Pilots who build their own small first-person-view (FPV) quadcopters buy the airframe bare and add motors, electronics, camera and battery themselves. A hobby dealer wants such a frame, for 2.5-inch propellers, to sell as a kit. It will be flown hard outdoors, between 0 and 40 °C, over grass and grit, and will hit things. When it does, the frame should take the knock rather than the motors or the camera. Owners must reach the electronics quickly at the field.

This is a middle-priced product: cost matters, but a frame that breaks early won't sell. The maker is a small-batch workshop. It has no supply of carbon-fibre sheet and can't print soft plastics.

| Need | Target or limit |
|---|---|
| Yearly volume | 500 |
| Bare frame mass | 32 g at most |
| Size without propellers | 105 long, 125 wide, 30 mm high at most |
| Propellers | four, 63.5 mm; 3 mm clear of each other and of the frame |
| Motors | 12 g, 19 mm across, four M2 screws on a 9 mm circle; 3.5 N thrust each |
| Hard landing | 30 N upward on the frame's outermost point beside one motor; 1.5 times margin to breaking |
| Electronics | 40 g; M2 board on a 20 mm square, shielded from vibration, or on a 25.5 mm square; boards up to 30 mm square; stack up to 10 mm high |
| Camera | 5 g, 14 x 14 mm, M2 thread in each side 5 mm ahead of its back; fixed, looking up 15 to 25 degrees |
| Battery | 80 g, strap up to 16 mm wide; its seat takes 14 N |
| Access to electronics | six screws at most, one key |

---

**What loads the frame**

The owner's equipment weighs 80 + 40 + 5 + 4 × 12 = 173 g. The four rotors lift 14 N together. Thrust is the mild case: 3.5 N on one motor. The hard landing governs, with 30 N at the far end of a long lever. Nothing on the frame moves or is driven, so the work is in placing the rotors, keeping the arms whole and holding the camera softly.

**Placing four propellers round a camera**

Two propellers one behind the other need at least 63.5 + 3 = 66.5 mm between axes. I use 70, which leaves 6.5 mm. Sideways, they must also pass the camera's housing, 18 mm wide. That needs 9 + 31.75 + 3 = 43.75 mm from the centre line; I use 44.2.

A square pattern with 44.2 mm both ways would fly more evenly, but with the same motor guards it comes to about 111 mm long, over the 105 limit. The wide pattern wins. Its arms run at 50 degrees to the centre line.

The camera could sit on the upper plate, with a clear view. That plate's top is 20.8 mm above the ground, so even a bare 14 mm camera would reach 34.8 mm, over the limit of 30. It goes at the front, ahead of the upper plate.

**One plate or four arms**

Separate arms can be replaced singly. But an M2 clearance hole through a 6 mm arm near its root leaves 3.8 mm of width. At 3 mm thick, the landing then gives 30 × 51 / 5.7 = 268 MPa, a margin of only 1.27 in glass-epoxy. Widening the root and adding clamp screws costs mass. I cut floor and arms as one piece and accept that a broken arm means a new bottom plate.

**Glass instead of carbon**

Carbon laminate would be stiffer and nearly twice as strong, but the workshop can't get it. Woven glass-epoxy, FR4, is the nearest sheet: about 340 MPa in bending and 22 GPa. It doesn't conduct, so a stray solder joint can't short through the frame. The weave lies at 45 degrees to the centre line, within 5 degrees of every arm.

The arm is 6 × 3 mm, with a section modulus of 9 mm³. The last narrow section is about 51 mm from the landing load, so the stress is 30 × 51 / 9 = 170 MPa, a margin of 2. At 2.5 mm thick it would be 245 MPa and a margin of 1.4, too little. At 4 mm the plate gains nearly 6 g and takes the frame past 32 g. Sheet of 3.2 mm would also serve, for about 1 g more.

Each arm ends in a pad for the motor and a pointed guard reaching 15.6 mm beyond the rotor axis, about 6 mm past a 19 mm motor. The propeller reaches further still and isn't protected.

**The bay and its upper plate**

Silicone grommets hold the 20 mm board in a 1 mm waist, which puts its underside 2.25 mm above the floor. A 10 mm stack then tops out at 12.25 mm. A 12 mm standoff is too short; a stock 15 mm one leaves 2.75 mm for the strap and wires.

The board screws stand in tapped holes in the floor. Nuts would also hold them, but would lift the grommets and add four pieces. Four more holes, on the frame's two centre lines, take the 25.5 mm board turned by 45 degrees, once the other board's screws and grommets are out.

The upper plate carries the battery over a span of 49.4 mm. Less the two strap slots, about 12.8 mm of its width remains at mid-span. At 1.6 mm thick, 14 N in the middle gives 14 × 49.4 / 4 / 5.46 = 32 MPa and a sag of about 0.4 mm. A 0.8 mm sheet would sag eight times as much, some 3 mm, onto the electronics.

**A soft nose for the camera**

Two laminate cheeks would be cheap, but they'd pass every knock to the camera. I choose a one-piece hood in TPU at 95 Shore A, tilted up 20 degrees. Its socket is 14.1 mm square at the seat, and the camera's own side screws hold it through the cheeks.

The hood needs no screws to the frame. Its two sleeves have 3.95 mm bores and stretch over the 4 mm front standoffs. Its tail is 15.1 mm high in a 15 mm bay, so the plates squeeze it. A lip hangs over the floor's front edge.

**How the pieces are made**

Both plates are drilled and routed from sheet, then tumbled; the bottom plate's four board holes are tapped in a jig. Routing asks only for rounded inside corners and flat outlines.

Soft printing isn't available, so the hood is injection moulded. The mould parts on the middle plane, and its halves form the cheeks and windows. A slide draws the socket along the line of sight, which is why the socket widens by 0.5 degrees a side. The lead passage and sleeve bores open downward instead, so a loose core forms them. Someone lays it in by hand for every shot, which is bearable at 500 a year.

Bought parts are four knurled aluminium standoffs, four grommets and twelve M2 button-head screws. The screws are 6 mm on top, 8 mm below and 15 mm for the board, all with one key size. The 6 and 8 mm screws enter their standoffs by 4.4 and 5 mm, within the 6 mm threads.

**Wires, assembly and field repair**

The frame has no wiring of its own. Motor leads run along the arms under the owner's tape, and the camera lead passes back through a 10 mm gap in the hood's tail. That gap also clears the front nut of the 25.5 mm board.

Assembly runs upward from the floor: board screws from below, grommets, standoffs and their screws, hood pressed down from above, upper plate, top screws. All screws get medium threadlocker. To reach the electronics, the owner takes off the battery and four top screws.

**Check against the brief**

- Mass: met by estimate. The nominal 25 g is what this frame would weigh with carbon plates; with glass-epoxy the volumes give about 28 g. To be weighed.
- Size: met, at 92 × 113 × 26.4 mm, over hood, guards and screw heads.
- Propeller clearance: met beside the hood, with 3.45 mm, and the upper plate, with 3.9 mm. Over the arms, any motor over 3 mm high is enough. Beside the camera screws it isn't shown: a 1.2 mm head leaves 2.25 mm, so the propeller must run at least 2 mm above it or the cheeks need recesses.
- Motor fit and thrust: met, with 2.2 mm holes on the 9 mm circle. Thrust gives about 14 MPa at the arm's root. Protection is to be tested: straight ahead, the guards stand only 1 mm past the motors and may have to grow.
- Hard landing: to be tested. The nominal stress leaves a margin of 2, with breaking near 60 N, but the tight corners at the root raise the local stress and may use up much of the slack over 1.5. A plate that breaks below 45 N needs wider root radii or thicker sheet.
- Electronics: both patterns, 30 mm boards and the 10 mm stack fit, the turned board's corner in the hood's gap. Vibration is to be tested. An arm's stiffness is 3 × 22,000 × 13.5 / 38³ = 16 N/mm, which with a 12 g motor resonates near 180 Hz. A rotor passes that at about 11,000 rpm. The grommets' own resonance, which must lie well below the rotors' speed in flight, has yet to be worked out; if it doesn't, they must be softer.
- Camera: met, fixed at 20 degrees. Its protection is to be tested.
- Battery: met. The slots have a 16 mm straight run, and the plate would break near 150 N.
- Access: met, with four screws and one key.
- Outdoor use: to be tested. The blackened steel screws will rust if left wet, and the frame lands on their heads, which would wear through a coating, so they must become stainless. FR4, TPU and silicone stand 0 to 40 °C.
- Volume: 500 a year suits these processes. Cost: not costed; the hood's mould is the item to watch.

Two weak spots remain. A crash that a carbon frame would just survive can break this one, so the dealer must be asked about selling spare bottom plates. And the hood's grip rests on 0.05 mm of tightness in a soft moulding that shrinks, so the bores and tail must be measured on the first shots.

design.py (build123d, millimetres) builds the pieces and their assembly, and ends with product, the parts list, where each made piece names the folder of its shop programs. Its other words: bodies: what moves as one, the first standing still; joins: how the copies of a body hold; joints: a tree, each at 0 in the pose drawn; order: each copy with the way it comes from, and how far; carries: the load of its use; yearly: how many are made in a year; spec: the ratings, loads, sizes and flows of such a product; tools: tool points with their payload.

FILE: design.py
"""One-piece laminate frame for a 2.5-inch FPV quadcopter. x is forward, y to the left, z up."""

import math

from build123d import *


# Materials
LAMINATE = "FR4"
POD_PLASTIC = "TPU"

# Rotor axes
MOTOR_X, MOTOR_Y = 35, 44.2
ARM_ANGLE = 50  # from the centre line

# Arm, measured outward from its rotor axis. Corners of outlines are (x, y, radius), on the left of the centre line
ARM_W = 6
PAD_CORNERS = [(-7.7, ARM_W / 2, 4.3), (-4.8, 7.2, 3.3), (0, 5.6, 4.6), (4.8, 7.2, 3.3), (7.3, 3.7, 4.2)]  # neck, two lobes, heel of the guard
GUARD_POINT = (18.1, 0, 1.2)
MOTOR_CIRCLE = 9  # 4 x M2 on a 9 mm circle, the base of 1204 and 1404 motors
M2_CLEAR = 2.2
SHAFT_HOLE = 4
PAD_SLOT_AT, PAD_SLOT_L, PAD_SLOT_W = 6.8, 4, 2

# Bottom plate
FLOOR_T = 3
WEAVE_ANGLE = 45  # from the centre line, so that the fibres run down the arms
FLOOR_NOSE = 32.8  # straight front edge under the pod
REAR_ROOT_Y, FRONT_ROOT_Y, ROOT_R = 12.1, 12, 2.3  # where the arms leave the body
SHOULDER_Y, SHOULDER_R = 17.6, 1.5  # where they meet the side lobe
FLOOR_TAIL = [(-29.4, 0, 2.3), (-32, 8.1, 2.8)]
SIDE_LOBE = [(-6.6, SHOULDER_Y, 1.5), (-3, 21, 1), (3, 21, 1), (6.6, SHOULDER_Y, 1.5)]
FLOOR_FRONT = [(21.3, FRONT_ROOT_Y, 8), (FLOOR_NOSE, 9.1, 1.2), (FLOOR_NOSE, 0, 0)]
FLOOR_VEE, FLOOR_VEE_R = [(6.2, 2.1), (2.9, 2.1), (-3.3, 7.1)], 0.9  # centres and radius of the opening's corners
BOARD_PITCH = 20  # 20 x 20 M2 flight controller stack; the holes are tapped, so that its screws stand fast
DIAMOND_PITCH = 25.5  # 25.5 x 25.5 M2 all-in-one board, turned 45 degrees

# Standoffs
REAR_X, REAR_Y = -27.8, 5.8
FRONT_X, FRONT_Y = 21.6, 8.1
STANDOFF_D, BAY_H, STANDOFF_CHAMFER = 4, 15, 0.2  # a stock M2 x 15 standoff, 4 over the crests of its knurl
KNURL_TEETH, KNURL_ROWS, KNURL_W, KNURL_DEPTH = 16, 7, 0.45, 0.04
THREAD_L, THREAD_MOUTH = 6, 2.3  # at both ends

# Top plate
TOP_T = 1.6
TOP_NOSE = 24.5
TOP_OUTLINE = [(-29.4, 0, 2.3), (-31.2, 8.1, 2.8), (-15.1, 10.5, 2.3), (-12.4, 8.9, 2.3), (15.8, 9.8, 8), (TOP_NOSE, 11.6, 2.9), (TOP_NOSE, 0, 0)]
STRAP_SLOT, STRAP_SLOT_W = [(-8.4, 5), (7.6, 5.6)], 2.8  # centres of its ends; for a 10 to 16 mm battery strap
TOP_VEE, TOP_VEE_R = [(-22.7, 1.6), (-20.6, 1.6), (-16.3, 5)], 0.7

# Camera pod, measured from the floor midway between the front standoffs
TILT = 20
HOOD_W = 18
HOOD_REACH, HOOD_RISE = 25.2, 5.4  # its mouth's centre, along and square to the line of sight
HOOD_CHAMFER = 2.5
BELLY_CHAMFER = 1.1
DRAFT = 0.5  # from the middle plane, in the socket and between the jambs
CAMERA_W, CAMERA_PLAY = 14, 0.1  # 14 x 14 nano camera with an M2 thread in each side; play at the seat
CAMERA_RISE = 5  # its axis lies under the hood's, which leaves more wall at the roof's corners
CAMERA_SCREW_AT = 14  # holes for its side screws, where the three struts of a cheek meet
CAMERA_BACK, SEAT_H = 5, 0.8  # square ledges in roof and sole stop its back, so far behind the screws
MOUTH_W, MOUTH_LEAD = 15, 0.5  # lead-in of the socket
SLEEVE_D, SLEEVE_H = 5.6, 11.5
SLEEVE_BORE, SLEEVE_LEAD = STANDOFF_D - 0.05, 0.3  # stretches over the standoff along its whole length; about 20 N push the pod on
TAIL_X, TAIL_W = -3, 14.8
BULKHEAD_X, SOLE_T = 3.5, 2
PASSAGE_W = 10  # between the jambs: way for the camera's lead, and room for the diamond's front screw
TAIL_H = BAY_H + 0.1  # the top plate squeezes it against the floor
POD_GAP = 0.2  # to the front edges of both plates
BROW_X, LIP_X = TOP_NOSE - FRONT_X + POD_GAP, FLOOR_NOSE - FRONT_X + POD_GAP
LIP_T, LIP_H, CHIN_L, CHIN_H, CHIN_R = 0.8, 1.7, 2, 2.4, 8
WINDOW_R = 0.25
WINDOWS = [
    [(5.2, 9.5), (9.5, 9.1), (11.8, 14.4), (5.2, 12.1)],
    [(4.4, 5.2), (10.8, 3.5), (14.2, 6.7), (5.2, 7.9)],
    [(14.5, 9.7), (18.2, 7.6), (20.1, 9.3), (17.4, 16.8), (14.2, 11.5)],
]

# Bought parts. Every screw is an M2 button head
THREAD_D, THREAD_PITCH = 2, 0.4
TAP_DRILL = THREAD_D - THREAD_PITCH
HEAD_D, HEAD_H, HEAD_RIM, KEY = 3.8, 1.2, 0.3, 1.5
SCREW_POINT = 0.25
TOP_SCREW_L, BOTTOM_SCREW_L = 6, 8
BOARD_SCREW_L = 15
GROMMET_D, GROMMET_H, GROMMET_R = 4.5, 5.5, 0.4
WAIST_D, WAIST_H = 3, 1  # for the 3 mm corner holes of M2 boards
GROMMET_BORE = 1.8  # grips the screw

# Ratings, estimated for 1404 motors on four cells
THRUST = 3.5  # newtons, one rotor
KNOCK, GUARD_AT = 30, 15  # newtons on one guard in a hard landing, and how far beyond the rotor axis
BATTERY_KG, ELECTRONICS_KG, CAMERA_KG, MOTOR_KG = 0.08, 0.04, 0.005, 0.012

# Heights: the frame stands on the heads of its screws
FLOOR_Z = HEAD_H
DECK_Z = FLOOR_Z + FLOOR_T
TOP_Z = DECK_Z + BAY_H

# Patterns
SIDES = (1, -1)
MOTORS = [(a * MOTOR_X, b * MOTOR_Y) for a in SIDES for b in SIDES]
PADS = [Location((x, y), math.copysign(ARM_ANGLE if x > 0 else 180 - ARM_ANGLE, y)) for x, y in MOTORS]
MOTOR_HOLES = [tuple((pad * hole).position)[:2] for pad in PADS for hole in PolarLocations(MOTOR_CIRCLE / 2, 4, 45).locations]
STANDOFFS = [(x, b * y) for x, y in ((FRONT_X, FRONT_Y), (REAR_X, REAR_Y)) for b in SIDES]
BOARD_SCREWS = [(a * BOARD_PITCH / 2, b * BOARD_PITCH / 2) for a in SIDES for b in SIDES]
DIAMOND_HOLES = [tuple(hole.position)[:2] for hole in PolarLocations(DIAMOND_PITCH / math.sqrt(2), 4).locations]
FLOOR_HOLES = [(M2_CLEAR, MOTOR_HOLES + DIAMOND_HOLES + STANDOFFS), (SHAFT_HOLE, MOTORS)]
ON_BASE = (Align.CENTER, Align.CENTER, Align.MIN)
HANGING = (Align.CENTER, Align.CENTER, Align.MAX)

# The pod's line of sight is its x axis, so the frame's planes lie tilted in it
POD_FLOOR, POD_SIDE, POD_CROSS = (Plane(Rot(0, TILT, 0) * plane.location) for plane in (Plane.XY, Plane.XZ, Plane.YZ))


def symmetric_outline(half):
    """A face from its left half, which starts and ends on the centre line, with its corners rounded."""
    corners = half + [(x, -y, r) for x, y, r in reversed(half) if y]
    with BuildSketch() as outline:
        Polygon(*[(x, y) for x, y, _ in reversed(corners)], align=None)
        for x, y, radius in corners:
            if radius:
                fillet(outline.vertices().sort_by_distance((x, y))[0], radius)
    return outline.sketch


def vee_openings(centres, radius):
    """A pair of slanted three-cornered openings, one on each side of the centre line."""
    with BuildSketch() as pair:
        Polygon(*centres, align=None)
        offset(amount=radius)
        mirror(about=Plane.XZ)
    return pair.sketch


def arm_corners(pad, start, end):
    """The corners round a left arm, from its root at the rear (y, radius) to its root at the front."""
    along = pad.x_axis.direction

    def placed(x, y, radius):
        spot = (pad * Pos(x, y)).position
        return spot.X, spot.Y, radius

    def root(side, y, radius):
        edge_x, edge_y, _ = placed(0, side * ARM_W / 2, 0)
        return edge_x + (y - edge_y) * along.X / along.Y, y, radius

    corners = [*PAD_CORNERS, GUARD_POINT, *[(x, -y, r) for x, y, r in reversed(PAD_CORNERS)]]
    return [root(1, *start), *[placed(*corner) for corner in corners], root(-1, *end)]


def make_bottom_plate():
    front_pad, _, rear_pad, _ = PADS
    rear_arm = arm_corners(rear_pad, (REAR_ROOT_Y, ROOT_R), (SHOULDER_Y, SHOULDER_R))
    front_arm = arm_corners(front_pad, (SHOULDER_Y, SHOULDER_R), (FRONT_ROOT_Y, ROOT_R))
    outline = symmetric_outline(FLOOR_TAIL + rear_arm + SIDE_LOBE + front_arm + FLOOR_FRONT)
    openings = vee_openings(FLOOR_VEE, FLOOR_VEE_R)
    with BuildPart() as plate:
        extrude(outline, amount=FLOOR_T, dir=(0, 0, 1))
        with BuildSketch():
            add(openings)
            with Locations(*PADS), Locations((PAD_SLOT_AT, 0)):
                SlotOverall(PAD_SLOT_L, PAD_SLOT_W)
        extrude(amount=FLOOR_T, mode=Mode.SUBTRACT)
        for diameter, spots in FLOOR_HOLES:
            with Locations(*spots):
                Hole(diameter / 2)
        with Locations(*BOARD_SCREWS):
            Hole(THREAD_D / 2)
    return plate.part


def make_top_plate():
    outline, openings = symmetric_outline(TOP_OUTLINE), vee_openings(TOP_VEE, TOP_VEE_R)
    rear, front = map(Vector, STRAP_SLOT)
    with BuildPart() as plate:
        extrude(outline, amount=TOP_T, dir=(0, 0, 1))
        with BuildSketch():
            SlotCenterPoint((rear + front) / 2, front, STRAP_SLOT_W)
            mirror(about=Plane.XZ)
            add(openings)
        extrude(amount=TOP_T, mode=Mode.SUBTRACT)
        with Locations(*STANDOFFS):
            Hole(M2_CLEAR / 2)
    return plate.part


def make_standoff():
    row_h, twist = BAY_H / KNURL_ROWS, 360 / KNURL_TEETH
    with BuildSketch() as grooves:
        with PolarLocations(STANDOFF_D / 2, KNURL_TEETH, twist / 4):
            Polygon((-KNURL_DEPTH, 0), (KNURL_DEPTH, -KNURL_W), (KNURL_DEPTH, KNURL_W), align=None)
    with BuildPart() as row:
        Cylinder(STANDOFF_D / 2, row_h, align=ON_BASE)
        for hand in SIDES:
            add([Solid.extrude_linear_with_rotation(groove, (0, 0, 0), (0, 0, row_h), hand * twist) for groove in grooves.faces()], mode=Mode.SUBTRACT)
    with BuildPart() as standoff:
        with Locations(*[(0, 0, k * row_h) for k in range(KNURL_ROWS)]):
            add(row.part)
        with BuildSketch(Plane.XZ):
            with Locations((STANDOFF_D / 2, 0), (STANDOFF_D / 2, BAY_H)):
                RegularPolygon(STANDOFF_CHAMFER, 4)
        revolve(axis=Axis.Z, mode=Mode.SUBTRACT)
        Hole(TAP_DRILL / 2)
        with Locations(Plane.XY.offset(BAY_H), -Plane.XY):
            CounterSinkHole(THREAD_D / 2, THREAD_MOUTH / 2, THREAD_L, counter_sink_angle=90)
    return standoff.part


def camera_socket():
    """The room for the camera and, behind its seat, for its plug; it widens toward the mouth."""
    seat_x, width = CAMERA_SCREW_AT - CAMERA_BACK, CAMERA_W + CAMERA_PLAY
    with BuildPart() as socket:
        with BuildSketch(Plane.YZ.offset(seat_x)):
            with Locations((0, CAMERA_RISE)):
                Rectangle(width, width - 2 * SEAT_H)
        extrude(amount=-seat_x, taper=DRAFT)
        split(bisect_by=POD_FLOOR.offset(SOLE_T))
        split(bisect_by=POD_CROSS.offset(BULKHEAD_X))
        with BuildSketch(Plane.YZ.offset(seat_x)):
            with Locations((0, CAMERA_RISE)):
                Rectangle(width, width)
        extrude(amount=HOOD_REACH - seat_x, taper=-DRAFT)
        with BuildSketch(Plane.YZ.offset(HOOD_REACH)):
            with Locations((0, CAMERA_RISE)):
                Rectangle(MOUTH_W, MOUTH_W)
        extrude(amount=-MOUTH_LEAD, taper=45)
    return socket.part


def lead_passage():
    """The gap between the two jambs, from the floor up to the roof; it widens toward the floor."""
    with BuildPart() as passage:
        with BuildSketch(POD_CROSS.offset(TAIL_X)):
            Trapezoid(PASSAGE_W, TAIL_H, 90 - DRAFT, align=(Align.CENTER, Align.MIN))
        extrude(amount=BULKHEAD_X - TAIL_X)
    return passage.part


def make_camera_pod():
    """Soft faceted hood for the camera, on two sleeves that stretch over the front standoffs."""
    socket, passage = camera_socket(), lead_passage()
    with BuildPart() as pod:
        # hood, with a step for the top plate's front edge and bevels along roof and belly
        with BuildSketch(POD_SIDE):
            with Locations(Rot(0, 0, TILT) * Pos(HOOD_REACH, HOOD_RISE)):
                Rectangle(HOOD_REACH, HOOD_W, align=(Align.MAX, Align.CENTER))
            split(bisect_by=Plane.YZ)
            with Locations((BROW_X, TAIL_H)):
                Rectangle(HOOD_W, HOOD_W, align=(Align.MAX, Align.MIN), mode=Mode.SUBTRACT)
        extrude(amount=HOOD_W / 2, both=True, taper=DRAFT)
        with BuildSketch(Plane.YZ) as section:
            with Locations((0, HOOD_RISE)):
                Rectangle(HOOD_W, HOOD_W)
            chamfer(section.vertices().group_by(Axis.Y)[-1], HOOD_CHAMFER)
            chamfer(section.vertices().group_by(Axis.Y)[0], BELLY_CHAMFER)
        extrude(amount=HOOD_REACH, mode=Mode.INTERSECT)
        # chin, which stands on the floor, with a lip over its front edge
        with BuildSketch(POD_SIDE):
            with BuildLine():
                Polyline((LIP_X + CHIN_L, CHIN_H), (0, CHIN_H), (0, -LIP_H), (LIP_X + LIP_T, -LIP_H))
                RadiusArc((LIP_X + LIP_T, -LIP_H), (LIP_X + CHIN_L, CHIN_H), CHIN_R)
            make_face()
        extrude(amount=HOOD_W / 2, both=True, taper=DRAFT)
        with Locations(POD_FLOOR):
            Box(2 * LIP_X, HOOD_W, HOOD_W, align=HANGING, mode=Mode.SUBTRACT)
        # tail between the standoffs, which the two plates clamp
        with Locations(POD_FLOOR), Locations((TAIL_X, 0)):
            Box(BROW_X - TAIL_X, TAIL_W, TAIL_H, align=(Align.MIN, Align.CENTER, Align.MIN))
        # a sleeve round each standoff, with a lead-in from below
        with Locations(POD_FLOOR), GridLocations(0, 2 * FRONT_Y, 1, 2):
            Cylinder(SLEEVE_D / 2, SLEEVE_H, align=ON_BASE)
            Hole(SLEEVE_BORE / 2)
            Cone(SLEEVE_BORE / 2 + SLEEVE_LEAD, SLEEVE_BORE / 2, SLEEVE_LEAD, align=ON_BASE, mode=Mode.SUBTRACT)
        # camera socket, and the passage behind it
        add([socket, passage], mode=Mode.SUBTRACT)
        # windows and a screw hole in both cheeks
        with BuildSketch(POD_SIDE) as windows:
            for window in WINDOWS:
                Polygon(*window, align=None)
            fillet(windows.vertices(), WINDOW_R)
        extrude(amount=HOOD_W / 2, both=True, mode=Mode.SUBTRACT)
        with Locations(Plane.XZ), Locations((CAMERA_SCREW_AT, CAMERA_RISE)):
            Hole(THREAD_D / 2)
    return pod.part


def button_screw(length):
    crown, socket_depth = 0.65 * KEY, 0.55 * KEY
    with BuildPart() as screw:
        with BuildSketch(Plane.XZ):
            with BuildLine():
                Polyline((crown, HEAD_H), (0, HEAD_H), (0, 0), (HEAD_D / 2, 0), (HEAD_D / 2, HEAD_RIM))
                RadiusArc((crown, HEAD_H), (HEAD_D / 2, HEAD_RIM), HEAD_D / 2)
            make_face()
        revolve(axis=Axis.Z)
        Cylinder(THREAD_D / 2, length, align=HANGING)
        chamfer(screw.edges().sort_by(Axis.Z)[0], SCREW_POINT)
        with BuildSketch(Plane.XY.offset(HEAD_H)):
            RegularPolygon(KEY / 2, 6, major_radius=False)
        extrude(amount=-socket_depth, mode=Mode.SUBTRACT)
    return screw.part


def make_top_screw():
    return button_screw(TOP_SCREW_L)


def make_bottom_screw():
    return button_screw(BOTTOM_SCREW_L)


def make_board_screw():
    return button_screw(BOARD_SCREW_L)


def make_grommet():
    with BuildPart() as grommet:
        Cylinder(GROMMET_D / 2, GROMMET_H, align=ON_BASE)
        fillet(grommet.edges().filter_by(GeomType.CIRCLE), GROMMET_R)
        with BuildSketch(Plane.XY.offset(GROMMET_H / 2)):
            Circle(GROMMET_D / 2)
            Circle(WAIST_D / 2, mode=Mode.SUBTRACT)
        extrude(amount=WAIST_H / 2, both=True, mode=Mode.SUBTRACT)
        Hole(GROMMET_BORE / 2)
    return grommet.part


if __name__ == "__main__":
    standoff, grommet = make_standoff(), make_grommet()
    top_screw, bottom_screw, board_screw = make_top_screw(), make_bottom_screw(), make_board_screw()
    assembly = Compound(children=[
        Location((0, 0, FLOOR_Z)) * make_bottom_plate(),  # Bottom plate-1
        Location((0, 0, TOP_Z)) * make_top_plate(),  # Top plate-1
        Location((FRONT_X, 0, DECK_Z), (0, -TILT, 0)) * make_camera_pod(),  # Camera pod-1
        *[Location((x, y, DECK_Z)) * standoff for x, y in STANDOFFS],  # Standoff
        *[Location((x, y, TOP_Z + TOP_T)) * top_screw for x, y in STANDOFFS],  # Top screw
        *[Location((x, y, FLOOR_Z), (180, 0, 0)) * bottom_screw for x, y in STANDOFFS],  # Bottom screw
        *[Location((x, y, FLOOR_Z), (180, 0, 0)) * board_screw for x, y in BOARD_SCREWS],  # Board screw
        *[Location((x, y, DECK_Z)) * grommet for x, y in BOARD_SCREWS],  # Grommet
    ])


def four(name):
    return [f"{name}-{k}" for k in range(1, 5)]


def thread(male, start, end, at=(0, 0)):
    return {"male": male, "d": THREAD_D, "pitch": THREAD_PITCH, "from": [*at, start], "to": [*at, end]}


def bought_screw(length, grams):
    return {"bought": f"button head socket screw M2 x {length}, fully threaded, 10.9", "material": "alloy steel 42CrMo4", "finish": "blackened steel",
            "grams": grams, "threads": [thread(True, 0, -length)]}


UP, DOWN = [0, 0, 1], [0, 0, -1]

# The frame is sold bare and has no joint or drive: motors, propellers, boards, camera, battery and their screws and leads are the owner's.
product = {
    "name": "2.5-inch FPV quadcopter frame",
    "yearly": 500,
    "pieces": {
        "Bottom plate": {"folder": "bottom_plate", "material": LAMINATE, "finish": "#3c3d42 plastic", "threads": [thread(False, 0, FLOOR_T, at) for at in BOARD_SCREWS]},
        "Top plate": {"folder": "top_plate", "material": LAMINATE, "finish": "#3c3d42 plastic"},
        "Camera pod": {"folder": "camera_pod", "material": POD_PLASTIC, "finish": "#22272d plastic"},
        "Standoff": {
            "bought": f"knurled aluminium round standoff M2 x {BAY_H}, female-female, outside {STANDOFF_D}, anodised blue", "material": "aluminium 6061-T6",
            "finish": "#0a62e0 anodised aluminium", "grams": 0.4, "threads": [thread(False, 0, THREAD_L), thread(False, BAY_H, BAY_H - THREAD_L)],
        },
        "Top screw": bought_screw(TOP_SCREW_L, 0.2),
        "Bottom screw": bought_screw(BOTTOM_SCREW_L, 0.23),
        "Board screw": bought_screw(BOARD_SCREW_L, 0.35),
        "Grommet": {"bought": f"M2 flight controller grommet {GROMMET_D} x {GROMMET_H}, silicone 45 Shore A", "material": "silicone", "finish": "#0858b8 rubber", "grams": 0.07},
    },
    "bodies": {"frame": ["Bottom plate-1"]},
    "joins": [
        *[[ring, screw, "press"] for ring, screw in zip(four("Grommet"), four("Board screw"))],
        *[["Camera pod-1", post, "press"] for post in four("Standoff")[:2]],
    ],
    "joints": [],
    "order": [
        {"put": ["Bottom plate-1"]},
        {"put": four("Board screw"), "from": DOWN, "travel": BOARD_SCREW_L + 2},
        {"put": four("Grommet"), "from": UP, "travel": BOARD_SCREW_L},
        {"put": four("Standoff"), "from": UP, "travel": BAY_H},
        {"put": four("Bottom screw"), "from": DOWN, "travel": BOTTOM_SCREW_L + 2},
        {"put": ["Camera pod-1"], "from": UP, "travel": BAY_H + FLOOR_T + 2},
        {"put": ["Top plate-1"], "from": UP, "travel": BAY_H},
        {"put": four("Top screw"), "from": UP, "travel": TOP_SCREW_L + 2},
    ],
    "tools": [
        {"on": "Top plate-1", "at": [0, 0, TOP_Z + TOP_T], "payload_kg": BATTERY_KG},
        {"on": "Bottom plate-1", "at": [0, 0, DECK_Z + GROMMET_H / 2], "payload_kg": ELECTRONICS_KG},
        {"on": "Camera pod-1", "at": [FLOOR_NOSE, 0, DECK_Z + HOOD_W / 2], "payload_kg": CAMERA_KG},
        *[{"on": "Bottom plate-1", "at": [x, y, DECK_Z], "payload_kg": MOTOR_KG} for x, y in MOTORS],
    ],
    "carries": [{"on": ["Top plate-1"], "newtons": 4 * THRUST}],
    "spec": {
        "grams": 25,
        "size": [92, 113, 26],
        "mates": [["Bottom plate-1", f"holes {BOARD_PITCH}"], ["Bottom plate-1", f"holes {DIAMOND_PITCH}"], ["Bottom plate-1", f"PCD {MOTOR_CIRCLE}"]],
        # In flight the four thrusts act together, against the inertia of the load; here each stands alone
        "loads": [
            *[{"on": "Bottom plate-1", "newtons": THRUST, "way": UP, "at": [x, y, DECK_Z]} for x, y in MOTORS],
            {"on": "Bottom plate-1", "newtons": KNOCK, "way": UP, "at": list((PADS[0] * Pos(GUARD_AT, 0, FLOOR_Z)).position)},
        ],
    },
}
